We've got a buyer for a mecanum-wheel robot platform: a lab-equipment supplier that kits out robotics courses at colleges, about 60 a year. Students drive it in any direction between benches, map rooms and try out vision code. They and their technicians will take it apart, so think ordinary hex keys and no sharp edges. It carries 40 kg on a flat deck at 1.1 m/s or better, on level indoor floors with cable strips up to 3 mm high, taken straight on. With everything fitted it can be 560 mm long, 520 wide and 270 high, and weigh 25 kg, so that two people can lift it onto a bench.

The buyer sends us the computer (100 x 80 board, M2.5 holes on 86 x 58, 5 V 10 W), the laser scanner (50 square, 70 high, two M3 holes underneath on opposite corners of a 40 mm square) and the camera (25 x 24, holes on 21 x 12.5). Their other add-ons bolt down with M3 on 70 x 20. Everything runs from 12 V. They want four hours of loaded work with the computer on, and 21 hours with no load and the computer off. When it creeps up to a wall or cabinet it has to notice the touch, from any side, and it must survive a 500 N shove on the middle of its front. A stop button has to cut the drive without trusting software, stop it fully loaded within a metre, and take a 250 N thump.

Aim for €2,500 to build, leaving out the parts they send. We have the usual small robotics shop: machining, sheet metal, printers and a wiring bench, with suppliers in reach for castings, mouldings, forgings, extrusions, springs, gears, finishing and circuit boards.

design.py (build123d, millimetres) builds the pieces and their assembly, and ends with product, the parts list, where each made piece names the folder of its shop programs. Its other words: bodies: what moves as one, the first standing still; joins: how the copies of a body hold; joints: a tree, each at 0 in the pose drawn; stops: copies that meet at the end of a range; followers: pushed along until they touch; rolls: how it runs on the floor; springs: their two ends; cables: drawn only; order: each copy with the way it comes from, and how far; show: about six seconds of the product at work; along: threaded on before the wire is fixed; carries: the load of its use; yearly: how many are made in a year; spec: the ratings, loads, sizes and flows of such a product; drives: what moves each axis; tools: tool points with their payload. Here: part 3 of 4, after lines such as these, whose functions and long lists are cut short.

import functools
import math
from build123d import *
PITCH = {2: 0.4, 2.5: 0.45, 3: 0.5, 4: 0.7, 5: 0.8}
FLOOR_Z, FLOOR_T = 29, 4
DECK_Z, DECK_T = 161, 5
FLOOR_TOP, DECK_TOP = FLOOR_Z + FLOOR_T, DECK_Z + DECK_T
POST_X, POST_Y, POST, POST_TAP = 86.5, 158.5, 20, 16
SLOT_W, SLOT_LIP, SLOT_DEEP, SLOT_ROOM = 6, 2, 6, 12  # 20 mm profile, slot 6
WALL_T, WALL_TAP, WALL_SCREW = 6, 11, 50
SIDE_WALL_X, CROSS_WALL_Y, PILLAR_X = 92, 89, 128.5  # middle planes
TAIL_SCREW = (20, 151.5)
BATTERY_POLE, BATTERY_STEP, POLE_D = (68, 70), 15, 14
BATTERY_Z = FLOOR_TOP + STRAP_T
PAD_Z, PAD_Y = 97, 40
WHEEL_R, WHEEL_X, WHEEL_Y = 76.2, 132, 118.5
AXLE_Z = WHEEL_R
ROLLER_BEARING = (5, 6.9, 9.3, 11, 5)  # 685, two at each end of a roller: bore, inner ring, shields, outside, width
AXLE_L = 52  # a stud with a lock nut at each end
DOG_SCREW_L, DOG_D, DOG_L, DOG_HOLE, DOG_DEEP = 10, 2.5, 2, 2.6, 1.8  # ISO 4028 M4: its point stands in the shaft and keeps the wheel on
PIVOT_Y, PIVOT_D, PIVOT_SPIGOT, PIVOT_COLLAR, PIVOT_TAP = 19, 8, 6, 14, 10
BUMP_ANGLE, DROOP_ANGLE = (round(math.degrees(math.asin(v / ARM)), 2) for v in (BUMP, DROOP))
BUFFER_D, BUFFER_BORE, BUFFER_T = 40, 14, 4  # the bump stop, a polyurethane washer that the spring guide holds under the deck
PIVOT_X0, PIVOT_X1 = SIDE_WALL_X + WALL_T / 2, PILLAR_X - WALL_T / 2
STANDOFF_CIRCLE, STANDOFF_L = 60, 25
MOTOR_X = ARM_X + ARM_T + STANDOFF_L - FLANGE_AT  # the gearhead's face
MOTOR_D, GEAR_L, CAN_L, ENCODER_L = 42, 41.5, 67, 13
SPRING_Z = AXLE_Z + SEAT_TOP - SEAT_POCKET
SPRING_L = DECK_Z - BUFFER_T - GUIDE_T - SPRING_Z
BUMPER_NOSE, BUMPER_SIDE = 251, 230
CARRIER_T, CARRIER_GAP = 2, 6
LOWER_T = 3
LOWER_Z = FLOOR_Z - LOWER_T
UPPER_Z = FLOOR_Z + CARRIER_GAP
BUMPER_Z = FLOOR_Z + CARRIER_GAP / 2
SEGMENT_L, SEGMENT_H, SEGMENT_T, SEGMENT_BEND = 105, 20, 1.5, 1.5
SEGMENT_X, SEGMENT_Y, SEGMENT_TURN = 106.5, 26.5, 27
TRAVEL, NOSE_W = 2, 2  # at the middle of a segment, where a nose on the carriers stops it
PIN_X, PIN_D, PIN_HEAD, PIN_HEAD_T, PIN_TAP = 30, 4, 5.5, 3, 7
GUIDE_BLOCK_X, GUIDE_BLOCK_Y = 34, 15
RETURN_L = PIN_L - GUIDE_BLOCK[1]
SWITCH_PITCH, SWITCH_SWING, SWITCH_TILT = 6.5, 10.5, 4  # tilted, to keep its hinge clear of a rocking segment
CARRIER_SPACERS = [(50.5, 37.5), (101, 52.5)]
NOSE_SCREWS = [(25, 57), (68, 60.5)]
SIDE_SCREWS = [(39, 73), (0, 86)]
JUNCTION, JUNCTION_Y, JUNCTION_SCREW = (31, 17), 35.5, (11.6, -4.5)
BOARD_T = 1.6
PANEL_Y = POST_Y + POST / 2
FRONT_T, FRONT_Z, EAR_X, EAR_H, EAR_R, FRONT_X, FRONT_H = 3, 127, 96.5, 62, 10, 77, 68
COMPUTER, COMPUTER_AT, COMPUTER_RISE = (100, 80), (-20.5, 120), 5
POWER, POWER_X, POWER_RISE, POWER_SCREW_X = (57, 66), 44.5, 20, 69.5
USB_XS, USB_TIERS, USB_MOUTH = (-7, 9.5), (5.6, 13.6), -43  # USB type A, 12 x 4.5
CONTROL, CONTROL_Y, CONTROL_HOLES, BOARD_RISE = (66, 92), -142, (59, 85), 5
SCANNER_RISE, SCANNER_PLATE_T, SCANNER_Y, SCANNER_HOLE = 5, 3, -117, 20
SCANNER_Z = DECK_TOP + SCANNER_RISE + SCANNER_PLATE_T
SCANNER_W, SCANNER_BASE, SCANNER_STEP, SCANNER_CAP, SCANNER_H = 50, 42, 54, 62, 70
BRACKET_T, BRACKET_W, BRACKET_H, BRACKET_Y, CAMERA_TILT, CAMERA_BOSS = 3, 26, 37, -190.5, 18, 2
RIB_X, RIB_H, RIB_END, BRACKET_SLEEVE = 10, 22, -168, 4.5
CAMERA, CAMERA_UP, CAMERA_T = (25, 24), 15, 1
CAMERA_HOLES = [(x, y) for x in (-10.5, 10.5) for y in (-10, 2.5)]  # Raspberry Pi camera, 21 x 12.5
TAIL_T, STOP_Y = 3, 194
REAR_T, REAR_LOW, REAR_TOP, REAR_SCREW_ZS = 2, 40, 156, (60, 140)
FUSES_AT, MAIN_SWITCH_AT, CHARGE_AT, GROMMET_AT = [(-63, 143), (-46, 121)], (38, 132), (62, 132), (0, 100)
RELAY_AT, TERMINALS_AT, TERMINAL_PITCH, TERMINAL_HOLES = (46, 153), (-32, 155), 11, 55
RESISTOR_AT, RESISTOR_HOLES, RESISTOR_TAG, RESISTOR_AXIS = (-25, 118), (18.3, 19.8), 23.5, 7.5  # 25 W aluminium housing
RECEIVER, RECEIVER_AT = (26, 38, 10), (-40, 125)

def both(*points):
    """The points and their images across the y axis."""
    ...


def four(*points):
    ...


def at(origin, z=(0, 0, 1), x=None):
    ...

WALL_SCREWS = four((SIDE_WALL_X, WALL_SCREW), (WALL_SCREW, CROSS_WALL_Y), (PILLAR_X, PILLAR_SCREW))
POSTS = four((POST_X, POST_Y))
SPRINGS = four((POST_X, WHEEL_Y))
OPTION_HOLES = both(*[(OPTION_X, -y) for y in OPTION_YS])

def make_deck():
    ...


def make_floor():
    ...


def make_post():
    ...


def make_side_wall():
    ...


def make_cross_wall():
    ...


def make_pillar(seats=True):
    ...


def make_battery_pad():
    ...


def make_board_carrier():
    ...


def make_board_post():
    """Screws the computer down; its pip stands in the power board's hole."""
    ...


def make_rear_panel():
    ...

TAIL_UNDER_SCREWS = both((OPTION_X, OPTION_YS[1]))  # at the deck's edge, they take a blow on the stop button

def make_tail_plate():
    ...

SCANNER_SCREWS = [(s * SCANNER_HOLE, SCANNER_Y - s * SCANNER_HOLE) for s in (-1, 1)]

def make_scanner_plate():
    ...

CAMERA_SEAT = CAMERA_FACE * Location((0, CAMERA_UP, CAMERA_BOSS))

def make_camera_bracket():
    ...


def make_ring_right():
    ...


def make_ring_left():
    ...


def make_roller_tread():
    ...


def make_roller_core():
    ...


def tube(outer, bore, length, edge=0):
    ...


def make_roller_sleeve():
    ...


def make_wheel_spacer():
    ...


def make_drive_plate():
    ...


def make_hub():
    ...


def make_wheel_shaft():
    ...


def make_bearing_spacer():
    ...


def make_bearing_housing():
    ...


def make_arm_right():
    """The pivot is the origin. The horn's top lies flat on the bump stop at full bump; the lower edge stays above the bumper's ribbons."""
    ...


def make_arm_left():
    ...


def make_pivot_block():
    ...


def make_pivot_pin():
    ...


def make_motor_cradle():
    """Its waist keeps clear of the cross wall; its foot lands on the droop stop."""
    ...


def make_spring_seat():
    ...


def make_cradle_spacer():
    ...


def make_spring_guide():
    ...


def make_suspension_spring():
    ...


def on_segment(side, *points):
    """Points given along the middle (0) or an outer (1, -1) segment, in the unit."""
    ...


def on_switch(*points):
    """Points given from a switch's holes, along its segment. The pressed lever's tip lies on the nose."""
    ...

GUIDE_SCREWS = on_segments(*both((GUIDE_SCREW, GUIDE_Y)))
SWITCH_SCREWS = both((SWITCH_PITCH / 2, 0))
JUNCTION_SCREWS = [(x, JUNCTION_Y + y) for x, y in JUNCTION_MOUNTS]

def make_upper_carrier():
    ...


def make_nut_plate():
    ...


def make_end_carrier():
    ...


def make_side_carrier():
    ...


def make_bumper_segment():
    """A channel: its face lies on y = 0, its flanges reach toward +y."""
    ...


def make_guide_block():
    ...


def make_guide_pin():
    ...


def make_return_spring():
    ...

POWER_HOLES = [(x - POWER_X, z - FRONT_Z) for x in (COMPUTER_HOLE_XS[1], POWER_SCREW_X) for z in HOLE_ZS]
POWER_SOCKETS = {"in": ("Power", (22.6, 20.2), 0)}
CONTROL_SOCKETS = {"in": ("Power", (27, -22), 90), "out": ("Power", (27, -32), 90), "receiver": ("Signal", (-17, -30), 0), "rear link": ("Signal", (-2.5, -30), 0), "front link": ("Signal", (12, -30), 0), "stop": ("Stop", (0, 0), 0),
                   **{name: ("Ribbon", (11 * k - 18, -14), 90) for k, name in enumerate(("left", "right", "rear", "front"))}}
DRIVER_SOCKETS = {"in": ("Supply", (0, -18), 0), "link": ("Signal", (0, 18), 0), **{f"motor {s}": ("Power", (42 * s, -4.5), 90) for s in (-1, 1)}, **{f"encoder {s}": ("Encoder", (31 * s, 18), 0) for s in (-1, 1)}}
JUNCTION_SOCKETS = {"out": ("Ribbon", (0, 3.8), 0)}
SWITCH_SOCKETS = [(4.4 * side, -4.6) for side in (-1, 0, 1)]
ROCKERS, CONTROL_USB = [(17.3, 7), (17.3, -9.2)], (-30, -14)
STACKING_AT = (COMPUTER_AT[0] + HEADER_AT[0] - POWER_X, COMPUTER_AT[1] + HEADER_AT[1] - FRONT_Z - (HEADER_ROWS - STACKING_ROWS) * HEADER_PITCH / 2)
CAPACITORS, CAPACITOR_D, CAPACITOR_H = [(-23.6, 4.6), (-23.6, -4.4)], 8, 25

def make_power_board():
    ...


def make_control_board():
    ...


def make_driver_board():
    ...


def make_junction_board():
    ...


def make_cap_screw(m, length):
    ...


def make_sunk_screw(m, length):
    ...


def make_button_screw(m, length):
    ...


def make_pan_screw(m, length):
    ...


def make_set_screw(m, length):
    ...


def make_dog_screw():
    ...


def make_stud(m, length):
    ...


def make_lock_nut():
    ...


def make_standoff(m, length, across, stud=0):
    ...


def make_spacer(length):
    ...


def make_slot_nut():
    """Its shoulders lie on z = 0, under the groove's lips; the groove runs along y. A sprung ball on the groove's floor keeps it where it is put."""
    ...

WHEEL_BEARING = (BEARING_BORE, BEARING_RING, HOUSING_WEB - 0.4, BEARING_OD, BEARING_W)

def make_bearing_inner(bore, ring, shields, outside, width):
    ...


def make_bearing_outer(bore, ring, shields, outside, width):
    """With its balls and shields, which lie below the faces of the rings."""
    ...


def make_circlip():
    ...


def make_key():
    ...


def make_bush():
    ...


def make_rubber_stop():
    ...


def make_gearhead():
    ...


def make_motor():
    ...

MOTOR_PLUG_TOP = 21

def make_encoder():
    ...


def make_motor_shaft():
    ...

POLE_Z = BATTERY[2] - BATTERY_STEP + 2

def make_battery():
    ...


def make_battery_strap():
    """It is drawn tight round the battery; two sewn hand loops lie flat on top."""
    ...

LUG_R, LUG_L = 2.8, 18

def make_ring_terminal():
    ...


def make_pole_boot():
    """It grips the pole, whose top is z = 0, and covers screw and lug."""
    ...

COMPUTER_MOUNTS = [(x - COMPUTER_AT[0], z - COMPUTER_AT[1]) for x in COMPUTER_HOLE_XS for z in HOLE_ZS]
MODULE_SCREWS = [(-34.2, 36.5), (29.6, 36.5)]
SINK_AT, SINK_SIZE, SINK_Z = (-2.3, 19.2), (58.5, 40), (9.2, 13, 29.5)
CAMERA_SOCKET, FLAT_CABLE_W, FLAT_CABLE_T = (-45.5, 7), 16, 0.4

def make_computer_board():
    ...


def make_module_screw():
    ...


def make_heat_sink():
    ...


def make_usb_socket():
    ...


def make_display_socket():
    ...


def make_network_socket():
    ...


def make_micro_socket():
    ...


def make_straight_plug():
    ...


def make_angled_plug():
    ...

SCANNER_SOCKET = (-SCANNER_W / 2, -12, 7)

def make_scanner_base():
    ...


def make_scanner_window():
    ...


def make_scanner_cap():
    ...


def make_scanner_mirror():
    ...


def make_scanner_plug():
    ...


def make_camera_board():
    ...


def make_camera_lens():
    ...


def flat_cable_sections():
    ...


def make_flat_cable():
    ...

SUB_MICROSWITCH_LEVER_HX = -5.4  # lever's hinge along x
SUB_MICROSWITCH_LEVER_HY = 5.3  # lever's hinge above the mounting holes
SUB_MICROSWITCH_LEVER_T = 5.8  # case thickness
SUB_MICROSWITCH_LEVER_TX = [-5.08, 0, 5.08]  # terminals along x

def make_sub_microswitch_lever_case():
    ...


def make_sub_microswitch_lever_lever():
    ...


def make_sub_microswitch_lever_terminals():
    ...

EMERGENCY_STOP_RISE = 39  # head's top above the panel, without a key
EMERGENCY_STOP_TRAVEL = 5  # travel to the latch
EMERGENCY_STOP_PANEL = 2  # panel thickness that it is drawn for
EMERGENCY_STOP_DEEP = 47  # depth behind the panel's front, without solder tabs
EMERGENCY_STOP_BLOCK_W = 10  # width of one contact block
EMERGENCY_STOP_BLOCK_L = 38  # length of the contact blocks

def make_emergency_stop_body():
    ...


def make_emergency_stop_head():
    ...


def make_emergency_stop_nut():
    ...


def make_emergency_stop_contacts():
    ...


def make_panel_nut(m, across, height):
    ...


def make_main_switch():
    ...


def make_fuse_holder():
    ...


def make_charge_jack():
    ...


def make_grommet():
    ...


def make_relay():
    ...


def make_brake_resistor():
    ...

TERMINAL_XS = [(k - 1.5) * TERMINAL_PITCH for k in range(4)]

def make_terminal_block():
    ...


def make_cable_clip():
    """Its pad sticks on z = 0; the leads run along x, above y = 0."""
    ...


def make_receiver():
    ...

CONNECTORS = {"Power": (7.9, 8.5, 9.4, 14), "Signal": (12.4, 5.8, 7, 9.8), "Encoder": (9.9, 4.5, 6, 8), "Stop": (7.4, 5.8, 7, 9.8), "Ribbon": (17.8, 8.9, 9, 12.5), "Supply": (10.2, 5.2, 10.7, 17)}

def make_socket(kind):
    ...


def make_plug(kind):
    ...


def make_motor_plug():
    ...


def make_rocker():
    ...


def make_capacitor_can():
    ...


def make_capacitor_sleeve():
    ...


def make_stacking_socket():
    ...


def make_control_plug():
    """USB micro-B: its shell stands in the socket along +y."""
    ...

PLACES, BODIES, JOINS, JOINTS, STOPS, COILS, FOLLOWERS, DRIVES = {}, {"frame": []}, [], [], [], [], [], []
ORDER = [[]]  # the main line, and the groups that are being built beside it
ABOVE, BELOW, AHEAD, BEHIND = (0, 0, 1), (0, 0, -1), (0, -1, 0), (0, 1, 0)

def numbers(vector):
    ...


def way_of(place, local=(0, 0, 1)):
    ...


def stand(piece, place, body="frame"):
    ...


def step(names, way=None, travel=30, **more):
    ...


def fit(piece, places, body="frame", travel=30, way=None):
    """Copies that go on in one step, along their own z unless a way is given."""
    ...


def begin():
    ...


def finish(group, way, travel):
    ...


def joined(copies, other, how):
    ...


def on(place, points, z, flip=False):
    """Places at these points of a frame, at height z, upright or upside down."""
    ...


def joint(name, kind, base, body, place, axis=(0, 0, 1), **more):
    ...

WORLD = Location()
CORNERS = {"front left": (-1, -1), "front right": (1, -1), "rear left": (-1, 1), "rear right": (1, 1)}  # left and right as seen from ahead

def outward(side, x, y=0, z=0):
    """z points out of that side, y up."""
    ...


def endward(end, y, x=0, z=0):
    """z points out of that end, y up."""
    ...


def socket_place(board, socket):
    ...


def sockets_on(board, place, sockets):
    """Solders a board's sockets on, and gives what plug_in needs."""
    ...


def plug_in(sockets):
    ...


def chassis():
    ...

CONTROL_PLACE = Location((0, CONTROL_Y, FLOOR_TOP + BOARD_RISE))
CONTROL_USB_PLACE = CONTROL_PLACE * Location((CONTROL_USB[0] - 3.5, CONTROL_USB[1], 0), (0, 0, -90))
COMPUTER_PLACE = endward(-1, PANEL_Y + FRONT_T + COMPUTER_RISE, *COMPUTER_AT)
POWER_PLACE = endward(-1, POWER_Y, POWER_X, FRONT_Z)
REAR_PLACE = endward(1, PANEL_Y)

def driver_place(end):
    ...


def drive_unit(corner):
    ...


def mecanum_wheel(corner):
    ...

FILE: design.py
def pillars():
    for side in (-1, 1):
        fit("Pillar", [outward(side, PIVOT_X1)], travel=60)
        fit("Cap screw M5x12", on(outward(side, PILLAR_X + WALL_T / 2), both((PIVOT_Y, AXLE_Z)), 0))
    fit("Cap screw M3x12", on(WORLD, WALL_SCREWS[8:], FLOOR_Z, True))


def battery():
    """The plus pole is wired and covered before the minus lead goes on. With the main fuse out, only its own lead is live."""
    begin()
    case, = fit("Battery", [Location((0, 0, BATTERY_Z))])
    joined(step([stand("Battery strap", Location((0, 0, BATTERY_Z)))], in_place="wound"), case, "tie")
    finish("battery", ABOVE, 140)
    for pole, boot in zip(on(WORLD, both(BATTERY_POLE), BATTERY_Z + POLE_Z), ("Red pole boot", "Black pole boot")):
        fit("Ring terminal", [pole])
        fit("Spring washer", [pole * Pos(0, 0, 1)])
        fit("Cap screw M5x8", [pole * Pos(0, 0, 1.5)])
        joined(fit(boot, [pole]), case, "press")


def rear_panel():
    screws = both(*[(POST_X, z) for z in REAR_SCREW_ZS])
    fit("Slot nut", on(REAR_PLACE, screws[:2], -SLOT_LIP), way=ABOVE, travel=120)
    fit("Slot nut", on(REAR_PLACE, screws[2:], -SLOT_LIP), way=ABOVE, travel=40)
    begin()
    panel, = fit("Rear panel", [REAR_PLACE])
    joined(fit("Main switch", on(REAR_PLACE, [MAIN_SWITCH_AT], REAR_T)), panel, "snap")
    for piece, point in zip(("Main fuse", "Logic fuse"), FUSES_AT):
        fit(piece, on(REAR_PLACE, [point], REAR_T), travel=45)
    fit("Fuse holder nut", on(REAR_PLACE, FUSES_AT, 0, True), travel=45)
    fit("Charging jack", on(REAR_PLACE, [CHARGE_AT], REAR_T))
    fit("Jack nut", on(REAR_PLACE, [CHARGE_AT], 0, True))
    fit("Grommet", on(REAR_PLACE, [GROMMET_AT], REAR_T))
    finish("rear panel", BEHIND, 60)
    fit("Washer", on(REAR_PLACE, screws, REAR_T))
    fit("Cap screw M5x8", on(REAR_PLACE, screws, REAR_T + 1))


def deck(arms):
    """The deck seats the springs: the floor stands on blocks 33 high, wheels hanging, whenever it goes on or comes off."""
    fit("Slot nut", on(endward(-1, PANEL_Y), both((POST_X, FRONT_Z)), -SLOT_LIP), way=ABOVE, travel=50)
    springs = fit("Suspension spring", on(WORLD, [(s * POST_X, e * WHEEL_Y) for s, e in CORNERS.values()], SPRING_Z), travel=60)
    begin()
    plate, = fit("Deck", [Location((0, 0, DECK_Z))])
    stops = fit("Bump stop", on(WORLD, SPRINGS, DECK_Z, True))
    fit("Spring guide", on(WORLD, SPRINGS, DECK_Z, True))
    fit("Sunk screw M5x16", on(WORLD, SPRINGS, DECK_TOP))
    joined(fit("Battery pad", on(WORLD, four((0, PAD_Y)), DECK_Z, True)), plate, "glue")
    fit("Tail plate", [Location((0, 0, DECK_Z - TAIL_T))], way=BELOW)
    fit("Sunk screw M3x8", on(WORLD, both(TAIL_SCREW), DECK_TOP))
    fit("Sunk screw M3x8", on(WORLD, TAIL_UNDER_SCREWS, DECK_Z - TAIL_T, True))
    button = Location((0, STOP_Y, DECK_Z), (0, 0, 90))
    body, head = step([stand("Stop button body", button), stand("Stop button head", button, "stop button")], ABOVE)
    fit("Stop button nut", [button * Pos(0, 0, EMERGENCY_STOP_PANEL - TAIL_T)], way=BELOW)
    fit("Stop button contacts", [button], way=BELOW)
    joint("emergency stop", "slide", "frame", "stop button", button * Pos(0, 0, EMERGENCY_STOP_RISE), BELOW, range=[0, EMERGENCY_STOP_TRAVEL], holds_by=[head, body])  # it latches inside, and a twist frees it
    finish("deck", ABOVE, 70)
    fit("Sunk screw M5x16", on(WORLD, POSTS, DECK_TOP))
    fit("Sunk screw M3x12", on(WORLD, WALL_SCREWS, DECK_TOP))
    for (corner, (side, end)), spring, (arm, cradle) in zip(CORNERS.items(), springs, arms):
        k = four((1, 1)).index((side, end))
        x, y = side * POST_X, end * WHEEL_Y
        COILS.append({"copy": spring, "from": [corner + " arm", [x, y, SPRING_Z]], "to": ["frame", [x, y, SPRING_Z + SPRING_L]]})
        STOPS.append({"joint": corner + " swing", "at": BUMP_ANGLE, "between": [arm, stops[k]]})
        STOPS.append({"joint": corner + " swing", "at": -DROOP_ANGLE, "between": [cradle, f"Rubber stop-{k + 1}"]})


def front_boards():
    carrier = endward(-1, PANEL_Y)
    begin()
    plate, = fit("Board carrier", [carrier])
    joined(fit("Receiver", on(carrier, [RECEIVER_AT], 0, True)), plate, "glue")
    finish("board carrier", AHEAD, 30)
    fit("Cap screw M5x8", on(carrier, both((POST_X, FRONT_Z)), FRONT_T))
    fit("Standoff M2.5x5", on(COMPUTER_PLACE, COMPUTER_MOUNTS, -COMPUTER_RISE))
    fit("Standoff M3x20", on(POWER_PLACE, POWER_HOLES[2:], -POWER_RISE))
    socket = lambda x, y: COMPUTER_PLACE * Pos(x, y, 0)
    usb = [stand("Computer USB socket", socket(x, USB_MOUTH)) for x in USB_XS]
    heads = [stand("Computer module screw", place) for place in on(COMPUTER_PLACE, MODULE_SCREWS, SINK_Z[0])]
    step([stand("Computer board", COMPUTER_PLACE), stand("Computer heat sink", COMPUTER_PLACE), *heads, stand("Computer display socket", socket(-26.5, -41.5)), *usb,
          stand("Computer network socket", socket(27.3, -41)), stand("Computer micro socket", socket(43, -40.5))], AHEAD)
    fit("Pan screw M2.5x5", on(COMPUTER_PLACE, COMPUTER_MOUNTS[:2], BOARD_T))
    fit("Board post", on(COMPUTER_PLACE, COMPUTER_MOUNTS[2:], BOARD_T))
    begin()
    board, = fit("Power board", [POWER_PLACE])
    sockets = sockets_on(board, POWER_PLACE, POWER_SOCKETS)
    stacking = fit("Stacking socket", on(POWER_PLACE, [STACKING_AT], 0), way=BEHIND)
    joined(stacking + fit("Rocker", on(POWER_PLACE, ROCKERS, BOARD_T)), board, "solder")
    joined(stacking, "Computer board-1", "press")
    for place in on(POWER_PLACE, CAPACITORS, BOARD_T):
        can, _ = step([stand("Capacitor can", place), stand("Capacitor sleeve", place)], AHEAD)
        joined([can], board, "solder")
    finish("power board", AHEAD, 30)
    fit("Cap screw M3x6", on(POWER_PLACE, POWER_HOLES[2:], BOARD_T))
    plug_in(sockets)
    for piece, k, tier in (("Black USB plug", 0, 0), ("Orange USB plug", 0, 1), ("White USB plug", 1, 1)):
        joined(step([stand(piece, COMPUTER_PLACE * Pos(USB_XS[k], USB_MOUTH, USB_TIERS[tier]))], path=[[0, 0, -10.4], [0, -15, 0], [0, -45, 30]]), usb[k], "press")


def sensors():
    plate, scanner = Location((0, 0, SCANNER_Z)), Location((0, SCANNER_Y, SCANNER_Z))
    fit("Spacer 5", on(WORLD, OPTION_HOLES, DECK_TOP))
    begin()
    fit("Scanner plate", [plate * Pos(0, 0, -SCANNER_PLATE_T)])
    unit = step([stand(f"Scanner {part}", scanner) for part in ("base", "window", "cap")] + [stand("Scanner mirror", scanner, "mirror")], ABOVE)
    fit("Cap screw M3x8", on(plate, SCANNER_SCREWS, -SCANNER_PLATE_T, True))
    finish("scanner", ABOVE, 30)
    joint("scan", "hinge", "frame", "mirror", scanner * Pos(0, 0, SCANNER_BASE - 7))
    DRIVES.append({"joint": "scan", "by": [unit[0], unit[3]], "rated": 0.005, "peak": 0.01, "speed": 3600, "brake": False})
    begin()
    fit("Camera bracket", [plate])
    camera = plate * CAMERA_SEAT
    board, _ = step([stand("Camera board", camera), stand("Camera lens", camera * Pos(0, CAMERA_HOLES[1][1], CAMERA_T))], way_of(camera))
    fit("Camera screw", on(camera, CAMERA_HOLES, CAMERA_T))
    finish("camera", ABOVE, 40)
    fit("Bracket sleeve", on(plate, OPTION_HOLES, 0))  # the screws clamp on these, not on the plastic
    fit("Cap screw M3x16", on(plate, OPTION_HOLES, BRACKET_T))
    joined(fit("Scanner plug", [scanner * Location(SCANNER_SOCKET)], way=(-1, 0, 0)), unit[0], "press")
    cable = step([stand("Flat cable", WORLD)], in_place="threaded")
    joined(cable, board, "press")  # at both ends a latch clamps it
    joined(cable, "Computer board-1", "press")


BUMPERS = {"front": (0, BUMPER_NOSE), "right": (90, BUMPER_SIDE), "rear": (180, BUMPER_NOSE), "left": (270, BUMPER_SIDE)}


def bumper_place(name):
    angle, reach = BUMPERS[name]
    return Rot(0, 0, angle) * Pos(0, -reach, 0)


def junction_place(name):
    return bumper_place(name) * Pos(0, JUNCTION_Y, UPPER_Z + CARRIER_T)


def segment_place(name, side):
    return bumper_place(name) * Location((side * SEGMENT_X, abs(side) * SEGMENT_Y, 0), (0, 0, side * SEGMENT_TURN))


def bumper(name):
    unit, at_end = bumper_place(name), name in ("front", "rear")
    segments = {f"{name} segment {side + 2}": segment_place(name, side) for side in (-1, 0, 1)}
    across = lambda place, x, y, way: place * at((x, y, BUMPER_Z), (0, way, 0))
    levers, pins = {}, {}
    begin()
    lower, = fit("End carrier" if at_end else "Side carrier", [unit * Pos(0, 0, LOWER_Z)])
    for body, place in segments.items():
        blocks = fit("Guide block", [place * Location((s * GUIDE_BLOCK_X, GUIDE_BLOCK_Y, BUMPER_Z), (0, 90 - 90 * s, 0)) for s in (-1, 1)], way=ABOVE)
        pins[body] = fit("Guide pin", [across(place, s * PIN_X, SEGMENT_T, 1) for s in (-1, 1)], body, 22)
        springs = fit("Return spring", [across(place, s * PIN_X, SEGMENT_T, 1) for s in (-1, 1)], way=way_of(place, AHEAD))
        for s, spring in zip((-1, 1), springs):
            ends = [numbers(across(place, s * PIN_X, y, 1).position) for y in (SEGMENT_T, SEGMENT_T + RETURN_L)]
            COILS.append({"copy": spring, "from": [body, ends[0]], "to": ["frame", ends[1]]})
        switch = place * Location((*on_switch((0, 0))[0], FLOOR_Z), (0, 0, 180 + SWITCH_TILT))
        *_, levers[body] = step([stand("Switch case", switch), stand("Switch terminals", switch), stand("Switch lever", switch, body + " lever")], ABOVE)
        fit("Nut plate", on(switch, [(0, 0)], SUB_MICROSWITCH_LEVER_T))
        fit("Cap screw M2x12", on(switch, SWITCH_SCREWS, -LOWER_T, True))  # set to a straightedge on the nose; a key reaches them with the segment on
        joint(body, "slide", "frame", body, across(place, 0, 0, 1), range=[0, TRAVEL])  # it also rocks 3.7 degrees each way
        joint(body + " switch", "hinge", "frame", body + " lever", switch * Pos(SUB_MICROSWITCH_LEVER_HX, SUB_MICROSWITCH_LEVER_HY, SUB_MICROSWITCH_LEVER_T / 2), BELOW, range=[0, SWITCH_SWING])
        STOPS.append({"joint": body, "at": 0, "between": [pins[body][0], blocks[0]]})
    fit("Spacer 6", on(unit, both(*CARRIER_SPACERS), FLOOR_Z))
    fit("Upper carrier", [unit * Pos(0, 0, UPPER_Z)])
    fit("Button screw M3x12", on(unit, GUIDE_SCREWS + both(*CARRIER_SPACERS), UPPER_Z + CARRIER_T))
    begin()
    board, = fit("Junction board", [junction_place(name)])
    sockets = sockets_on(board, junction_place(name), JUNCTION_SOCKETS)
    finish(name + " junction", ABOVE, 20)
    fit("Cap screw M3x5", on(unit, JUNCTION_SCREWS, UPPER_Z + CARRIER_T + BOARD_T))
    plug_in(sockets)
    for body, place in segments.items():
        segment, = fit("Bumper segment", [place * Pos(0, 0, BUMPER_Z)], body, way=way_of(place, AHEAD))
        fit("Face screw", [across(place, s * PIN_X, 0, -1) for s in (-1, 1)], body)
        FOLLOWERS.append({"joint": body + " switch", "between": [levers[body], segment], "toward": -1})
        STOPS.append({"joint": body, "at": TRAVEL, "between": [segment, lower]})
    finish(name + " bumper", way_of(unit, AHEAD), 80)
    screws = both(*(NOSE_SCREWS if at_end else SIDE_SCREWS))
    fit("Cap screw M3x12", on(unit, screws, FLOOR_TOP))
    fit("Carrier nut", on(unit, screws, LOWER_Z, True), travel=12)


def build():
    chassis()
    arms = [drive_unit(corner) for corner in CORNERS]
    pillars()
    rear_panel()
    battery()
    deck(arms)
    for corner in CORNERS:
        mecanum_wheel(corner)
    for name in BUMPERS:
        bumper(name)
    front_boards()
    sensors()
    ORDER[0][0] = {"put": ORDER[0][0]["put"]}


build()


# Cables

CABLES = []
RED, DARK = "#d81f2e plastic", "black rubber"
RAINBOW = ["white plastic", "grey plastic", "#5b3a9c plastic", "#1f57c3 plastic", "#179a4a plastic", "#f2cf1d plastic", "#f07818 plastic", "#d3261f plastic"]
BATTERY_LEAD, FEED, USB_LEAD, BUS_LEAD, WIRE, THIN, STRAND, SWITCH_WIRE, RIBBON_PITCH = 4, 3.2, 3, 3, 2.4, 1.6, 1.1, 1, 1.27
BRANCH_LEAD = 4
LEFT, RIGHT = (-1, 0, 0), (1, 0, 0)


def cable(d, finish, stations, first="frame"):
    CABLES.append({"d": d, "finish": finish, "through": [["frame" if k else first, numbers(p), numbers(way.normalized())] for k, (p, way) in enumerate(stations)]})


def laid(d, finish, *corners, radius=0, free=0):
    """A lead in straight runs, its corners rounded; where it is free of the floor it takes a wider bend."""
    corners = [Vector(p) for p in corners]
    ways = [(b - a).normalized() for a, b in zip(corners, corners[1:])]
    stations = [(corners[0], ways[0])]
    for last, corner, following, before, after in zip(corners, corners[1:], corners[2:], ways, ways[1:]):
        setback = (radius or 3.2 * d) * math.tan(math.radians(before.get_angle(after)) / 2)
        if free and corner.Z > free:
            setback = max(setback, 0.45 * min((corner - last).length, (following - corner).length))
        stations += [(corner - before * setback, before), (corner + after * setback, after)]
    stations.append((corners[-1], ways[-1]))
    cable(d, finish, [stations[0]] + [b for a, b in zip(stations, stations[1:]) if (b[0] - a[0]).length > 0.05])


def hanging(d, finish, start, end, *points, first="frame"):
    """A lead that hangs free through the points, leaving along start and arriving along end."""
    points = [Vector(p) for p in points]
    ways = [(b - a).normalized() + (c - b).normalized() for a, b, c in zip(points, points[1:], points[2:])]
    cable(d, finish, list(zip(points, [Vector(start), *ways, Vector(end)])), first)


def strands(*corners):
    """A ribbon's eight wires, from points on its middle and the way its width lies there."""
    return [(colour, [Vector(p) + Vector(across) * (k - 3.5) * RIBBON_PITCH for p, across in corners]) for k, colour in enumerate(RAINBOW)]


def plug_top(board, socket, x=0):
    return (socket_place(board, socket) * Pos(x, 0, CONNECTORS[socket[0]][3])).position


def control_plug(name, x=0):
    return plug_top(CONTROL_PLACE, CONTROL_SOCKETS[name], x)


def driver_plug(end, name, x=0):
    return plug_top(driver_place(end), DRIVER_SOCKETS[name], x)


def behind_panel(point, x, depth):
    return (REAR_PLACE * Pos(point[0] + x, point[1], REAR_T - depth)).position


def terminal(way, row, x=0):
    """Ways 0 to 2 are bridged and take the minus leads; way 3 is the plus behind the relay."""
    return Vector(TERMINALS_AT[0] + TERMINAL_XS[way] + x, TERMINALS_AT[1] + 5.5 * row, FLOOR_TOP + 10)


def relay_tab(x, y):
    """The coil lies on the right pair. The common contact (-1, 1) goes to the battery (-1, -1) when it pulls, and else to the brake resistor (0, 0)."""
    return Vector(RELAY_AT[0] + 8 * x, RELAY_AT[1] + 6 * y, FLOOR_TOP + 34)


def over(point, z):
    return Vector(point.X, point.Y, z)


def level(point, y):
    return Vector(point.X, y, point.Z)

def supply_wiring():
    plus, minus = (Vector(s * BATTERY_POLE[0], BATTERY_POLE[1] + LUG_L, BATTERY_Z + POLE_Z + LUG_R) for s in (1, -1))
    main_in, main_out, logic_in, logic_out = (behind_panel(fuse, x, 37) for fuse in FUSES_AT for x in (-3.5, 3.5))
    switch_in, switch_out = (behind_panel(MAIN_SWITCH_AT, x, 20) for x in (7, 0))
    jack_plus, jack_minus = (behind_panel(CHARGE_AT, x, 13) for x in (-1.5, 1.5))
    up, down = Vector(0, 0, 1.6), Vector(0, 0, -1.6)
    hanging(BATTERY_LEAD, RED, BEHIND, BEHIND, plus, main_in + up)
    laid(BATTERY_LEAD, RED, main_out + up, level(main_out + up, 120), (30, 120, 144.6), (30, 150, 144.6), (34, 147, 104), over(relay_tab(-1, -1), 84), relay_tab(-1, -1))
    laid(BATTERY_LEAD, RED, relay_tab(-1, 1), over(relay_tab(-1, 1), 84), over(terminal(3, 1), 84), terminal(3, 1))
    laid(BATTERY_LEAD, DARK, minus, level(minus, 145), (-67, 145, 84), over(terminal(0, -1), 60), terminal(0, -1))
    laid(WIRE, RED, main_out + down, level(main_out + down, 125), level(logic_in, 125), logic_in)
    laid(WIRE, RED, logic_out, level(logic_out, 125), (22, 125, 121), (-20, 138, 124), (-45, 138, 131), switch_in + Vector(0, -4, -1.2), switch_in + Vector(0, 0, -1.2), radius=8)
    laid(WIRE, RED, switch_in + up, level(switch_in + up, 142), level(jack_plus, 142), jack_plus, radius=7.4)
    laid(WIRE, DARK, jack_minus, level(jack_minus, 147), (-61, 153, 112), (-58, 160.5, 80), over(terminal(0, 1), 60), terminal(0, 1))

    # Both contacts of the stop button lie in series between the main switch and the relay's coil
    stop = lambda s, k, out=0: Vector(s * (EMERGENCY_STOP_BLOCK_L / 2 - 5 + out), STOP_Y + k * EMERGENCY_STOP_BLOCK_W / 2, DECK_Z + 8 - EMERGENCY_STOP_DEEP)
    laid(THIN, RED, switch_out + up, level(switch_out + up, 144), (-20, 144, 130), (-1, 158, GROMMET_AT[1] + 14), (-1, 158, GROMMET_AT[1]), (-1, 180, GROMMET_AT[1]), over(stop(-1, -1, 13), GROMMET_AT[1] + 5), stop(-1, -1, 13), stop(-1, -1))
    laid(THIN, RED, stop(1, -1), stop(1, -1, 13), stop(1, 1, 13), stop(1, 1), radius=5)
    laid(THIN, RED, relay_tab(1, 1), over(relay_tab(1, 1), GROMMET_AT[1]), (1, 159, GROMMET_AT[1]), (1, 194, GROMMET_AT[1]), over(stop(-1, 1, 13), GROMMET_AT[1] + 5), stop(-1, 1, 13), stop(-1, 1))

    # The control board watches the coil's plus end and switches its minus end, by a pair that runs high on the right wall
    for finish, k, z in ((RED, 1, 143.6), (DARK, -1, 141.6)):
        start, end = relay_tab(1, k) + Vector(2.2, 0, 0), control_plug("stop", -1.25 * k)
        rear = [start, over(start, 80), (58 + k, 142 + k, 108), (62 + k, 118 + k, 122), (62 + k, 112 + k, z), (76, 101, z), (98.5, 101, z)]
        laid(THIN, finish, *rear, (98.5, -101, z), (60, -101, z), (60, -149, z), (end.X + 14, -146, 104), over(end, 70), end)

    # With the relay dropped, the motors drive their current through the bridges' diodes into the resistor
    left, right = (Vector(RESISTOR_AT[0] + s * RESISTOR_TAG, RESISTOR_AT[1], FLOOR_TOP + RESISTOR_AXIS) for s in (-1, 1))
    laid(FEED, DARK, left, level(left, terminal(0, -1).Y - 3.5))
    laid(FEED, RED, right, level(right, 133), (10, 143, 54), (14, 153, 92), over(relay_tab(0, 0), 92), relay_tab(0, 0))

    # 12 V for the control board runs forward on the floor, beside the right wall
    for k, (finish, start) in enumerate(((RED, [switch_out + down, level(switch_out + down, 141), (27, 144, 118)]), (DARK, [terminal(1, 1), over(terminal(1, 1), 58), (0, 155, 58), (24.4, 150, 58)]))):
        x, y, z, end = 101.3 - 2.5 * k, 103.5 - 2.5 * k, FLOOR_TOP + 1.4, control_plug("in", 4 * k - 2)
        laid(WIRE, finish, *start, (27 - 2.6 * k, 144 + 6 * k, z), (27 - 2.6 * k, y, z), (x, y, z), (x, -y, z), (84 - 2.6 * k, -y, z), (84 - 2.6 * k, -130 + k, z), (69 - 2.6 * k, -145 + k, z), (69 - 2.6 * k, -174 + 2.6 * k, z), (45, -174 + 2.6 * k, z), (44, end.Y - 4, 62), over(end, 62), end)

    # Each driver has its own pair from the terminal block; the front one's runs high on the left wall
    for finish, x, way, y in ((RED, 2.5, 3, 146), (DARK, -2.5, 2, 153)):
        start, end = driver_plug(1, "in", x), terminal(way, -1, 1.7)
        laid(FEED, finish, start, level(start, y), (start.X, y, 88), over(end, 64), end)
    for finish, x, way, z in ((RED, 2.5, 3, 142), (DARK, -2.5, 1, 138.5)):
        start, end = driver_plug(-1, "in", x), terminal(way, -1, -1.7)
        laid(FEED, finish, start, level(start, -143 - x), (-34, -143 - x, start.Z), (-58, -128, z), (-58, -101, z), (-98.5, -101, z), (-98.5, 101, z), (-58, 101, z), (-58, 128, z), (end.X - 8, 156, 108), (end.X - 3, 155, 68), over(end, 54), end)


def drive_wiring():
    for corner, (side, end) in CORNERS.items():
        arm, s = corner + " arm", -side * end
        here = lambda x, y, z: (side * x, end * y, z)
        x, z = MOTOR_X - GEAR_L - CAN_L - ENCODER_L + 6.5, AXLE_Z + MOTOR_PLUG_TOP
        for finish, k in ((RED, -1), (DARK, 1)):
            plug = driver_plug(end, f"motor {s}", 2 * k)
            hanging(WIRE, finish, ABOVE, (0, -end, 0), here(x, WHEEL_Y + 4 + 1.5 * k, z), here(x + 8, WHEEL_Y + 12 + 2 * k, 116), here(36, 134 + k, 127 + 2 * k), plug, first=arm)
        hanging(BUS_LEAD, "grey plastic", ABOVE, (0, -end, 0), here(x, WHEEL_Y - 4, z), here(x, WHEEL_Y + 2, 120), here(18, 133, 140), here(28, 125, 152), driver_plug(end, f"encoder {s}"), first=arm)
    front, rear, pad = control_plug("front link"), control_plug("rear link"), control_plug("receiver")
    laid(BUS_LEAD, "grey plastic", front, over(front, 70), (12, -164.5, 86), (12, -164.5, 110), level(driver_plug(-1, "link"), -140), driver_plug(-1, "link"))
    laid(BUS_LEAD, "grey plastic", rear, over(rear, 70), (-2.5, -164.5, 86), (-2.5, -163, 128), (56, -152, 142), (56, -101, 140), (98.5, -101, 138.5), (98.5, 101, 138.5), (54, 101, 138), (52, 112, 154), (48, 140, 156),
         level(driver_plug(1, "link"), 140), driver_plug(1, "link"))
    hanging(WIRE, DARK, BELOW, BELOW, (RECEIVER_AT[0], RECEIVER[2] / 2 - PANEL_Y, RECEIVER_AT[1] - RECEIVER[1] / 2), (-31, -166, 78), pad)


def bumper_wiring():
    across_x, across_y, upright, z = (1, 0, 0), (0, 1, 0), (0, 0, 1), FLOOR_TOP + 5.7
    wall, bend = PIVOT_X0 + 0.65, 3.6
    out = {name: plug_top(junction_place(name), JUNCTION_SOCKETS["out"]) for name in BUMPERS}

    def to_the_board(name, s, x, rise_x, top):
        """Along a side wall, round its end, under the motor, and over to the control board."""
        end = control_plug(name)
        return [((s * x, -x, z), upright), ((s * rise_x, -x, z), upright), ((s * rise_x, end.Y, z), (0, 1, 1)), ((s * rise_x, end.Y, top - 14), across_y), ((s * (rise_x - 20), end.Y, top), across_y),
                ((end.X + 12 * s, end.Y, top), across_y), (over(end, top - 12), across_y), (end, across_y)]

    for name, s, rise_x, top in (("right", 1, 64, 89), ("left", -1, 64, 74)):
        inward = [(out[name], across_y), (over(out[name], 59), across_y), ((s * 180, 0, 59), across_y), ((s * 156, 0, 37.3), across_y), ((s * 104, 0, 37.3), (-s, 1, 0)), ((s * 104, -14, 37.3), (-s, 0, 0)), ((s * (wall + 1.2), -34, z + 1), upright)]
        for colour, corners in strands(*inward, *to_the_board(name, s, wall + 1.2, rise_x, top)):
            laid(STRAND, colour, *corners, radius=bend, free=FLOOR_TOP + 20)
    forward = [(out["rear"], across_x), (over(out["rear"], 59), across_x), ((0, 201, 59), across_x), ((8, 180, 36), across_x), ((14, 168, 36), across_x), ((14, 140, 36), across_x), ((14, 110, z), upright), ((14, wall, z), upright), ((wall, wall, z), upright)]
    for colour, corners in strands(*forward, *to_the_board("rear", 1, wall, 62.8, 86)):
        laid(STRAND, colour, *corners, radius=bend, free=FLOOR_TOP + 20)
    for colour, points in strands((out["front"], across_x), ((3, -210, 58.5), (0.93, -0.15, -0.33)), ((17, -198, 67), (0.65, -0.5, -0.57)), ((35, -182, 69), (0.35, -0.6, -0.7)), ((51, -168, 62), (-0.2, -0.8, -0.55)), ((56, -159, 49), (-0.2, -0.97, -0.1)),
                                  ((46, -156, 41), AHEAD), ((37, -156, 49), AHEAD), ((33, -156, 61), AHEAD), ((23, -156, 65), AHEAD), (control_plug("front"), AHEAD)):
        hanging(STRAND, colour, ABOVE, BELOW, *points)

    # Each switch's two wires, on its common and its normally closed tab, run between the carriers and rise through the notch to the junction board
    for name in BUMPERS:
        in_unit = lambda points, z: [(bumper_place(name) * Pos(x, y, z)).position for x, y in points]
        for side, (x, y) in zip((-1, 0, 1), SWITCH_SOCKETS):
            for finish, tab, k in ((RED, SUB_MICROSWITCH_LEVER_TX[0], 1), (DARK, SUB_MICROSWITCH_LEVER_TX[2], -1)):
                rise, end, z = (x + 0.6 * k, 23.6 + 0.6 * k), (x, JUNCTION_Y + y + 0.6 * k), FLOOR_Z + SUB_MICROSWITCH_LEVER_T / 2
                run = on_switch((tab, -5), (tab, -9.4 - 0.6 * k * side if side else -7.2))
                if side:
                    run = on_segment(side, *run, (-22 * side, 29 + 0.6 * k * side)) + [(50 * side, 30 + 0.6 * k * side), (22 * side, 28.5 + 0.6 * k * side)]
                laid(SWITCH_WIRE, finish, *in_unit(run + [rise], z), *in_unit([rise, end], 46.5), *in_unit([end], 42.3))


def front_wiring():
    pair = [((66.5, -217, 139), (1.4, 0, 0)), ((63.5, -217, 113), (1.3, 0, 0)), ((53, -210, 89), (1.2, -0.4, -0.3)), ((41, -204, 71), (0.9, -0.5, -0.7)), ((33, -196, 57), (0.3, -0.3, -1.2)), ((36, -185, 51), (0, 0, -1.3)),
            ((48, -180, 51), (0, -0.6, -1.1)), ((61, -177, 56), (0, -1.2, -0.4)), ((66, -175, 69), (-1.1, -0.9, 0)), ((58, -174, 81), (-0.7, 0.2, -1.2)), ((42, -174, 83), (0.2, 1.2, -0.7)), ((29.5, -174, 71), (0, 1.5, 0))]
    for k in (-1, 1):
        start, end = plug_top(POWER_PLACE, POWER_SOCKETS["in"], 2 * k), control_plug("out", 2 * k)
        hanging(WIRE, RED, AHEAD, BELOW, start, *[Vector(p) + Vector(across) * k for p, across in pair], end)
    cable(FLAT_CABLE_T, "white plastic", [(plane.origin, plane.z_dir) for plane in flat_cable_sections()[::2]])
    usb = lambda k, tier, y, z=0: (COMPUTER_PLACE * Pos(USB_XS[k], USB_MOUTH + y, USB_TIERS[tier] + z)).position
    branch = (-47, -178, 46)
    hanging(USB_LEAD, DARK, LEFT, ABOVE, (SCANNER_SOCKET[0] - 27, SCANNER_Y + SCANNER_SOCKET[1], SCANNER_Z + SCANNER_SOCKET[2]), (-71, -137, 180), (-101, -177, 173), (-114, -190, 149), (-86, -203, 130), (-67.5, -205, 105), (-70, -206, 72), (-76, -197, 52),
            (-66, -180.5, 51), branch, (-34, -180.5, 45.3), usb(0, 0, -22))
    hanging(BRANCH_LEAD, "white plastic", AHEAD, (0, 1, 0.2), usb(1, 1, -10.5, 12), (-21, -217, 67), (-36, -216, 62), (-43, -205, 50), (-46, -192, 44.5), branch)
    hanging(USB_LEAD, "#f05a14 plastic", BELOW, RIGHT, usb(0, 1, -22), (-32, -190, 43), (-45, -190, 37.3), (-70, -186, 38.6), (-85.5, -184.5, 47), (-91.5, -182, 62), (-87, -178, 79), (-76, -171.5, 89), (-65, -165, 82), (-62, -165, 66), (-62, -162, 50),
            (CONTROL_USB_PLACE * Pos(0, -16, 3.1)).position)


supply_wiring()
drive_wiring()
bumper_wiring()
front_wiring()


def copies(piece, shape):
    return [shape.moved(place) for place in PLACES[piece]]


if __name__ == "__main__":
    assembly = Compound(children=[
        *copies("Floor", make_floor()),  # Floor
        *copies("Post", make_post()),  # Post
        *copies("Cap screw M5x16", make_cap_screw(5, 16)),  # Cap screw M5x16
        *copies("Side wall", make_side_wall()),  # Side wall
        *copies("Cable clip", make_cable_clip()),  # Cable clip
        *copies("Cross wall", make_cross_wall()),  # Cross wall
        *copies("Cap screw M3x12", make_cap_screw(3, 12)),  # Cap screw M3x12
        *copies("Battery pad", make_battery_pad()),  # Battery pad
        *copies("Rubber stop", make_rubber_stop()),  # Rubber stop
        *copies("Standoff M3x5", make_standoff(3, BOARD_RISE, 5.5, 4)),  # Standoff M3x5
        *copies("Control board", make_control_board()),  # Control board
        *copies("Power socket", make_socket("Power")),  # Power socket
        *copies("Signal socket", make_socket("Signal")),  # Signal socket
        *copies("Stop socket", make_socket("Stop")),  # Stop socket
        *copies("Ribbon socket", make_socket("Ribbon")),  # Ribbon socket
        *copies("Control USB socket", make_micro_socket()),  # Control USB socket
        *copies("Cap screw M3x5", make_cap_screw(3, 5)),  # Cap screw M3x5
        *copies("Power plug", make_plug("Power")),  # Power plug
        *copies("Signal plug", make_plug("Signal")),  # Signal plug
        *copies("Stop plug", make_plug("Stop")),  # Stop plug
        *copies("Ribbon plug", make_plug("Ribbon")),  # Ribbon plug
        *copies("Control plug", make_control_plug()),  # Control plug
        *copies("Driver board", make_driver_board()),  # Driver board
        *copies("Supply socket", make_socket("Supply")),  # Supply socket
        *copies("Encoder socket", make_socket("Encoder")),  # Encoder socket
        *copies("Supply plug", make_plug("Supply")),  # Supply plug
        *copies("Encoder plug", make_plug("Encoder")),  # Encoder plug
        *copies("Relay", make_relay()),  # Relay
        *copies("Cap screw M3x6", make_cap_screw(3, 6)),  # Cap screw M3x6
        *copies("Brake resistor", make_brake_resistor()),  # Brake resistor
        *copies("Terminal block", make_terminal_block()),  # Terminal block
        *copies("Cap screw M3x10", make_cap_screw(3, 10)),  # Cap screw M3x10
        *copies("Pivot pin", make_pivot_pin()),  # Pivot pin
        *copies("Bearing housing", make_bearing_housing()),  # Bearing housing
        *copies("Bearing outer ring", make_bearing_outer(*WHEEL_BEARING)),  # Bearing outer ring
        *copies("Bearing inner ring", make_bearing_inner(*WHEEL_BEARING)),  # Bearing inner ring
        *copies("Bearing spacer", make_bearing_spacer()),  # Bearing spacer
        *copies("Wheel shaft", make_wheel_shaft()),  # Wheel shaft
        *copies("Circlip", make_circlip()),  # Circlip
        *copies("Gearhead", make_gearhead()),  # Gearhead
        *copies("Motor", make_motor()),  # Motor
        *copies("Encoder", make_encoder()),  # Encoder
        *copies("Motor shaft", make_motor_shaft()),  # Motor shaft
        *copies("Cap screw M4x16", make_cap_screw(4, 16)),  # Cap screw M4x16
        *copies("Standoff M4x25", make_standoff(4, STANDOFF_L, 7)),  # Standoff M4x25
        *copies("Cap screw M4x12", make_cap_screw(4, 12)),  # Cap screw M4x12
        *copies("Arm right", make_arm_right()),  # Arm right
        *copies("Sunk screw M4x12", make_sunk_screw(4, 12)),  # Sunk screw M4x12
        *copies("Pivot block", make_pivot_block()),  # Pivot block
        *copies("Bush", make_bush()),  # Bush
        *copies("Spring seat", make_spring_seat()),  # Spring seat
        *copies("Cradle spacer", make_cradle_spacer()),  # Cradle spacer
        *copies("Motor cradle", make_motor_cradle()),  # Motor cradle
        *copies("Cap screw M4x40", make_cap_screw(4, 40)),  # Cap screw M4x40
        *copies("Key", make_key()),  # Key
        *copies("Motor plug", make_motor_plug()),  # Motor plug
        *copies("Arm left", make_arm_left()),  # Arm left
        *copies("Pillar", make_pillar()),  # Pillar
        *copies("Cap screw M5x12", make_cap_screw(5, 12)),  # Cap screw M5x12
        *copies("Battery", make_battery()),  # Battery
        *copies("Battery strap", make_battery_strap()),  # Battery strap
        *copies("Ring terminal", make_ring_terminal()),  # Ring terminal
        *copies("Red pole boot", make_pole_boot()),  # Red pole boot
        *copies("Black pole boot", make_pole_boot()),  # Black pole boot
        *copies("Spring washer", tube(10, 5.3, 0.5)),  # Spring washer
        *copies("Cap screw M5x8", make_cap_screw(5, 8)),  # Cap screw M5x8
        *copies("Slot nut", make_slot_nut()),  # Slot nut
        *copies("Rear panel", make_rear_panel()),  # Rear panel
        *copies("Main switch", make_main_switch()),  # Main switch
        *copies("Main fuse", make_fuse_holder()),  # Main fuse
        *copies("Logic fuse", make_fuse_holder()),  # Logic fuse
        *copies("Fuse holder nut", make_panel_nut(15, 18, 4)),  # Fuse holder nut
        *copies("Charging jack", make_charge_jack()),  # Charging jack
        *copies("Jack nut", make_panel_nut(8, 11, 2)),  # Jack nut
        *copies("Grommet", make_grommet()),  # Grommet
        *copies("Washer", tube(10, 5.3, 1)),  # Washer
        *copies("Suspension spring", make_suspension_spring()),  # Suspension spring
        *copies("Deck", make_deck()),  # Deck
        *copies("Bump stop", tube(BUFFER_D, BUFFER_BORE, BUFFER_T)),  # Bump stop
        *copies("Spring guide", make_spring_guide()),  # Spring guide
        *copies("Sunk screw M5x16", make_sunk_screw(5, 16)),  # Sunk screw M5x16
        *copies("Tail plate", make_tail_plate()),  # Tail plate
        *copies("Sunk screw M3x8", make_sunk_screw(3, 8)),  # Sunk screw M3x8
        *copies("Stop button body", make_emergency_stop_body()),  # Stop button body
        *copies("Stop button head", make_emergency_stop_head()),  # Stop button head
        *copies("Stop button nut", make_emergency_stop_nut()),  # Stop button nut
        *copies("Stop button contacts", make_emergency_stop_contacts()),  # Stop button contacts
        *copies("Sunk screw M3x12", make_sunk_screw(3, 12)),  # Sunk screw M3x12
        *copies("Ring left", make_ring_left()),  # Ring left
        *copies("Wheel spacer", make_wheel_spacer()),  # Wheel spacer
        *copies("Drive plate", make_drive_plate()),  # Drive plate
        *copies("Hub", make_hub()),  # Hub
        *copies("Roller core", make_roller_core()),  # Roller core
        *copies("Roller tread", make_roller_tread()),  # Roller tread
        *copies("Roller bearing outer ring", make_bearing_outer(*ROLLER_BEARING)),  # Roller bearing outer ring
        *copies("Roller bearing inner ring", make_bearing_inner(*ROLLER_BEARING)),  # Roller bearing inner ring
        *copies("Roller sleeve", make_roller_sleeve()),  # Roller sleeve
        *copies("Roller axle", make_stud(3, AXLE_L)),  # Roller axle
        *copies("Roller nut", make_lock_nut()),  # Roller nut
        *copies("Set screw M4x8", make_set_screw(4, 8)),  # Set screw M4x8
        *copies("Dog point screw", make_dog_screw()),  # Dog point screw
        *copies("Ring right", make_ring_right()),  # Ring right
        *copies("End carrier", make_end_carrier()),  # End carrier
        *copies("Guide block", make_guide_block()),  # Guide block
        *copies("Guide pin", make_guide_pin()),  # Guide pin
        *copies("Return spring", make_return_spring()),  # Return spring
        *copies("Switch case", make_sub_microswitch_lever_case()),  # Switch case
        *copies("Switch terminals", make_sub_microswitch_lever_terminals()),  # Switch terminals
        *copies("Switch lever", make_sub_microswitch_lever_lever()),  # Switch lever
        *copies("Nut plate", make_nut_plate()),  # Nut plate
        *copies("Cap screw M2x12", make_cap_screw(2, 12)),  # Cap screw M2x12
        *copies("Spacer 6", make_spacer(CARRIER_GAP)),  # Spacer 6
        *copies("Upper carrier", make_upper_carrier()),  # Upper carrier
        *copies("Button screw M3x12", make_button_screw(3, 12)),  # Button screw M3x12
        *copies("Junction board", make_junction_board()),  # Junction board
        *copies("Bumper segment", make_bumper_segment()),  # Bumper segment
        *copies("Face screw", make_pan_screw(2.5, 6)),  # Face screw
        *copies("Carrier nut", make_lock_nut()),  # Carrier nut
        *copies("Side carrier", make_side_carrier()),  # Side carrier
        *copies("Board carrier", make_board_carrier()),  # Board carrier
        *copies("Receiver", make_receiver()),  # Receiver
        *copies("Standoff M2.5x5", make_standoff(2.5, COMPUTER_RISE, 4.5, 3)),  # Standoff M2.5x5
        *copies("Standoff M3x20", make_standoff(3, POWER_RISE, 5.5, 3)),  # Standoff M3x20
        *copies("Computer USB socket", make_usb_socket()),  # Computer USB socket
        *copies("Computer module screw", make_module_screw()),  # Computer module screw
        *copies("Computer board", make_computer_board()),  # Computer board
        *copies("Computer heat sink", make_heat_sink()),  # Computer heat sink
        *copies("Computer display socket", make_display_socket()),  # Computer display socket
        *copies("Computer network socket", make_network_socket()),  # Computer network socket
        *copies("Computer micro socket", make_micro_socket()),  # Computer micro socket
        *copies("Pan screw M2.5x5", make_pan_screw(2.5, 5)),  # Pan screw M2.5x5
        *copies("Board post", make_board_post()),  # Board post
        *copies("Power board", make_power_board()),  # Power board
        *copies("Rocker", make_rocker()),  # Rocker
        *copies("Stacking socket", make_stacking_socket()),  # Stacking socket
        *copies("Capacitor can", make_capacitor_can()),  # Capacitor can
        *copies("Capacitor sleeve", make_capacitor_sleeve()),  # Capacitor sleeve
        *copies("Black USB plug", make_straight_plug()),  # Black USB plug
        *copies("Orange USB plug", make_straight_plug()),  # Orange USB plug
        *copies("White USB plug", make_angled_plug()),  # White USB plug
        *copies("Spacer 5", make_spacer(SCANNER_RISE)),  # Spacer 5
        *copies("Scanner plate", make_scanner_plate()),  # Scanner plate
        *copies("Scanner base", make_scanner_base()),  # Scanner base
        *copies("Scanner window", make_scanner_window()),  # Scanner window
        *copies("Scanner cap", make_scanner_cap()),  # Scanner cap
        *copies("Scanner mirror", make_scanner_mirror()),  # Scanner mirror
        *copies("Cap screw M3x8", make_cap_screw(3, 8)),  # Cap screw M3x8
        *copies("Camera bracket", make_camera_bracket()),  # Camera bracket
        *copies("Camera board", make_camera_board()),  # Camera board
        *copies("Camera lens", make_camera_lens()),  # Camera lens
        *copies("Camera screw", make_pan_screw(2, 6)),  # Camera screw
        *copies("Bracket sleeve", tube(BRACKET_SLEEVE, 3.2, BRACKET_T)),  # Bracket sleeve
        *copies("Cap screw M3x16", make_cap_screw(3, 16)),  # Cap screw M3x16
        *copies("Scanner plug", make_scanner_plug()),  # Scanner plug
        *copies("Flat cable", make_flat_cable()),  # Flat cable
    ])


def made(folder, material, finish, **more):
    return {"folder": folder, "material": material, "finish": finish, **more}


def bought(name, material, finish, grams, **more):
    return {"bought": name, "material": material, "finish": finish, "grams": grams, **more}


def thread(m, z0, z1, point=(0, 0), male=False, pitch=None):
    return {"male": male, "d": m, "pitch": pitch or PITCH[m], "from": numbers((*point, z0)), "to": numbers((*point, z1))}


def standoff(m, length, stud, grams):
    return bought(f"hexagon standoff M{m} x {length}, male-female, brass", "brass", "nickel", grams, threads=[thread(m, 0, -stud, male=True), thread(m, length, length - min(length - 0.6, 11))])


SHEET, BAR, BRIGHT, BLACK = "aluminium 5052-H32", "aluminium 6061-T6", "aluminium", "blackened steel"
GEAR_MOTOR = "planetary gear motor 42 mm, 12 V 40 W, 30:1, 180 rpm, 1.67 N m, keyed 8 mm shaft, with two-channel encoder"
JETSON = "NVIDIA Jetson Nano developer kit, 5 V 10 W"
SCANNER = "Hokuyo URG-04LX-UG01 laser scanner with mirror motor, USB, 5 V 2.5 W"
CAMERA_UNIT = "IMX219 wide-angle camera module, 25 x 24"
CAPACITOR = "electrolytic capacitor 1000 uF 25 V, radial, 8 x 25"
SWITCH = "subminiature microswitch with lever, 13 x 6, 3 A, PCB"
STOP_BUTTON = "emergency stop button 22 mm, 40 mm head, twist release, 2 NC"
CONNECTOR_NAMES = {"Power": ("JST VH connector, 2 ways, 10 A", "white plastic", 0.8), "Signal": ("JST XH connector, 4 ways, 3 A", "white plastic", 0.4), "Stop": ("JST XH connector, 2 ways, 3 A", "white plastic", 0.25),
                   "Encoder": ("JST PH connector, 4 ways, 2 A", "white plastic", 0.25), "Ribbon": ("ribbon connector 2 x 4, pitch 2.54, 1 A", "black plastic", 0.9), "Supply": ("XT30 connector, 2 ways, 30 A", "yellow plastic", 1)}
SCREWS = {"Cap screw": "ISO4762", "Sunk screw": "ISO10642", "Button screw": "ISO7380", "Set screw": "ISO4026"}

product = {
    "name": "Four-wheel mecanum research platform",
    "yearly": 60,
    "pieces": {
        "Deck": made("deck", SHEET, BRIGHT),
        "Floor": made("floor", SHEET, BRIGHT),
        "Post": made("post", "aluminium 6063-T6", "anodised aluminium"),
        "Side wall": made("side_wall", SHEET, BRIGHT),
        "Cross wall": made("cross_wall", SHEET, BRIGHT),
        "Pillar": made("pillar", SHEET, BRIGHT),
        "Battery pad": made("battery_pad", "foam", "black foam"),
        "Board carrier": made("board_carrier", SHEET, BRIGHT),
        "Board post": made("board_post", "free-cutting steel 11SMnPb30", BLACK, threads=[thread(2.5, -1.4, -5, male=True)]),
        "Rear panel": made("rear_panel", SHEET, BRIGHT),
        "Tail plate": made("tail_plate", SHEET, BRIGHT),
        "Scanner plate": made("scanner_plate", SHEET, BRIGHT),
        "Camera bracket": made("camera_bracket", "PA12", "black plastic"),
        "Ring right": made("ring_right", SHEET, BRIGHT),
        "Ring left": made("ring_left", SHEET, BRIGHT),
        "Roller core": made("roller_core", "PA6", "black plastic"),
        "Roller tread": made("roller_tread", "TPU", "black rubber"),
        "Roller sleeve": made("roller_sleeve", "brass C360", "brass"),
        "Wheel spacer": made("wheel_spacer", BAR, BRIGHT),
        "Drive plate": made("drive_plate", SHEET, BRIGHT),
        "Hub": made("hub", "steel C45", BLACK),
        "Wheel shaft": made("wheel_shaft", "stainless steel 303", "stainless steel"),
        "Bearing housing": made("bearing_housing", BAR, BRIGHT),
        "Bearing spacer": made("bearing_spacer", BAR, BRIGHT),
        "Arm right": made("arm_right", SHEET, BRIGHT),
        "Arm left": made("arm_left", SHEET, BRIGHT),
        "Pivot block": made("pivot_block", BAR, BRIGHT),
        "Pivot pin": made("pivot_pin", "stainless steel 303", "stainless steel"),
        "Motor cradle": made("motor_cradle", SHEET, BRIGHT),
        "Spring seat": made("spring_seat", BAR, BRIGHT),
        "Cradle spacer": made("cradle_spacer", BAR, BRIGHT),
        "Spring guide": made("spring_guide", BAR, BRIGHT),
        "Suspension spring": made("suspension_spring", "spring steel", "#1d3f8f paint"),
        "Upper carrier": made("upper_carrier", SHEET, BRIGHT),
        "End carrier": made("end_carrier", SHEET, BRIGHT),
        "Side carrier": made("side_carrier", SHEET, BRIGHT),
        "Bumper segment": made("bumper_segment", SHEET, BRIGHT),
        "Nut plate": made("nut_plate", SHEET, BRIGHT),
        "Guide block": made("guide_block", "brass C360", "nickel"),
        "Guide pin": made("guide_pin", "stainless steel 303", "stainless steel"),
        "Return spring": made("return_spring", "stainless steel 304", "stainless steel"),
        "Power board": made("power_board", "FR4", "#14794a plastic"),
        "Control board": made("control_board", "FR4", "#14794a plastic"),
        "Driver board": made("driver_board", "FR4", "#14794a plastic"),
        "Junction board": made("junction_board", "FR4", "#14794a plastic"),
        **{name: {"bought": f"{standard} {name.split()[-1]}", "finish": BLACK} for name in PLACES for kind, standard in SCREWS.items() if name.startswith(kind)},
        "Dog point screw": bought("set screw ISO 4028 M4 x 10, dog point", "steel", BLACK, 0.7, threads=[thread(4, 0, DOG_L - DOG_SCREW_L, male=True)]),
        "Roller axle": {"bought": f"ROD M3x{AXLE_L}", "finish": "zinc steel"},
        "Roller nut": {"bought": "ISO10511 M3", "finish": "zinc steel"},
        "Carrier nut": {"bought": "ISO10511 M3", "finish": "zinc steel"},
        "Face screw": {"bought": "ISO7045 M2.5x6", "finish": BLACK},
        "Pan screw M2.5x5": {"bought": "ISO7045 M2.5x5", "finish": "zinc steel"},
        "Camera screw": bought("thread-forming pan screw 2 x 6, for plastics", "steel", BLACK, 0.2, threads=[thread(2, 0, -6, male=True, pitch=-0.9)]),
        "Washer": {"bought": "ISO7089 M5", "finish": BLACK},
        "Spring washer": {"bought": "DIN137 M5", "finish": "zinc steel"},
        "Bracket sleeve": bought("round spacer 3.2 x 4.5 x 3, brass", "brass", "nickel", 0.2),
        "Cable clip": bought("self-adhesive cable clip, 10 wide, for bundles to 7.6", "pa66", "black plastic", 0.3),
        "Slot nut": bought("T-slot nut with sprung ball, for 20 mm profile, slot 6, M5", "mild steel", "zinc steel", 2.5, threads=[thread(5, 0.5, -3.2)]),
        "Standoff M2.5x5": standoff(2.5, 5, 3, 0.6),
        "Standoff M3x5": standoff(3, 5, 4, 1),
        "Standoff M3x20": standoff(3, 20, 3, 4),
        "Standoff M4x25": bought("hexagon standoff M4 x 25, female-female, 7 across flats, steel", "mild steel", "zinc steel", 6.2, threads=[thread(4, 0, 11), thread(4, STANDOFF_L, STANDOFF_L - 11)]),
        "Spacer 5": bought("hexagon spacer 3.2 x 5, brass", "brass", "nickel", 0.8),
        "Spacer 6": bought("hexagon spacer 3.2 x 6, brass", "brass", "nickel", 0.9),
        "Bearing inner ring": {"bought": "BEARING 6802"},
        "Bearing outer ring": {"bought": "BEARING 6802"},
        "Roller bearing inner ring": {"bought": "BEARING 685"},
        "Roller bearing outer ring": {"bought": "BEARING 685"},
        "Circlip": bought("external circlip DIN471 15 x 1", "spring steel", BLACK, 0.7, flexible=True),
        "Key": bought("parallel key DIN6885 A 3 x 3 x 10", "steel C45", "steel", 0.7),
        "Bush": bought("flanged plain bush 8 x 10 x 7.5, flange 15, plastic", "filled pa6 with solid lubricant", "dark grey plastic", 0.45),
        "Rubber stop": {"bought": "FOOT 10x3", "finish": "black rubber"},
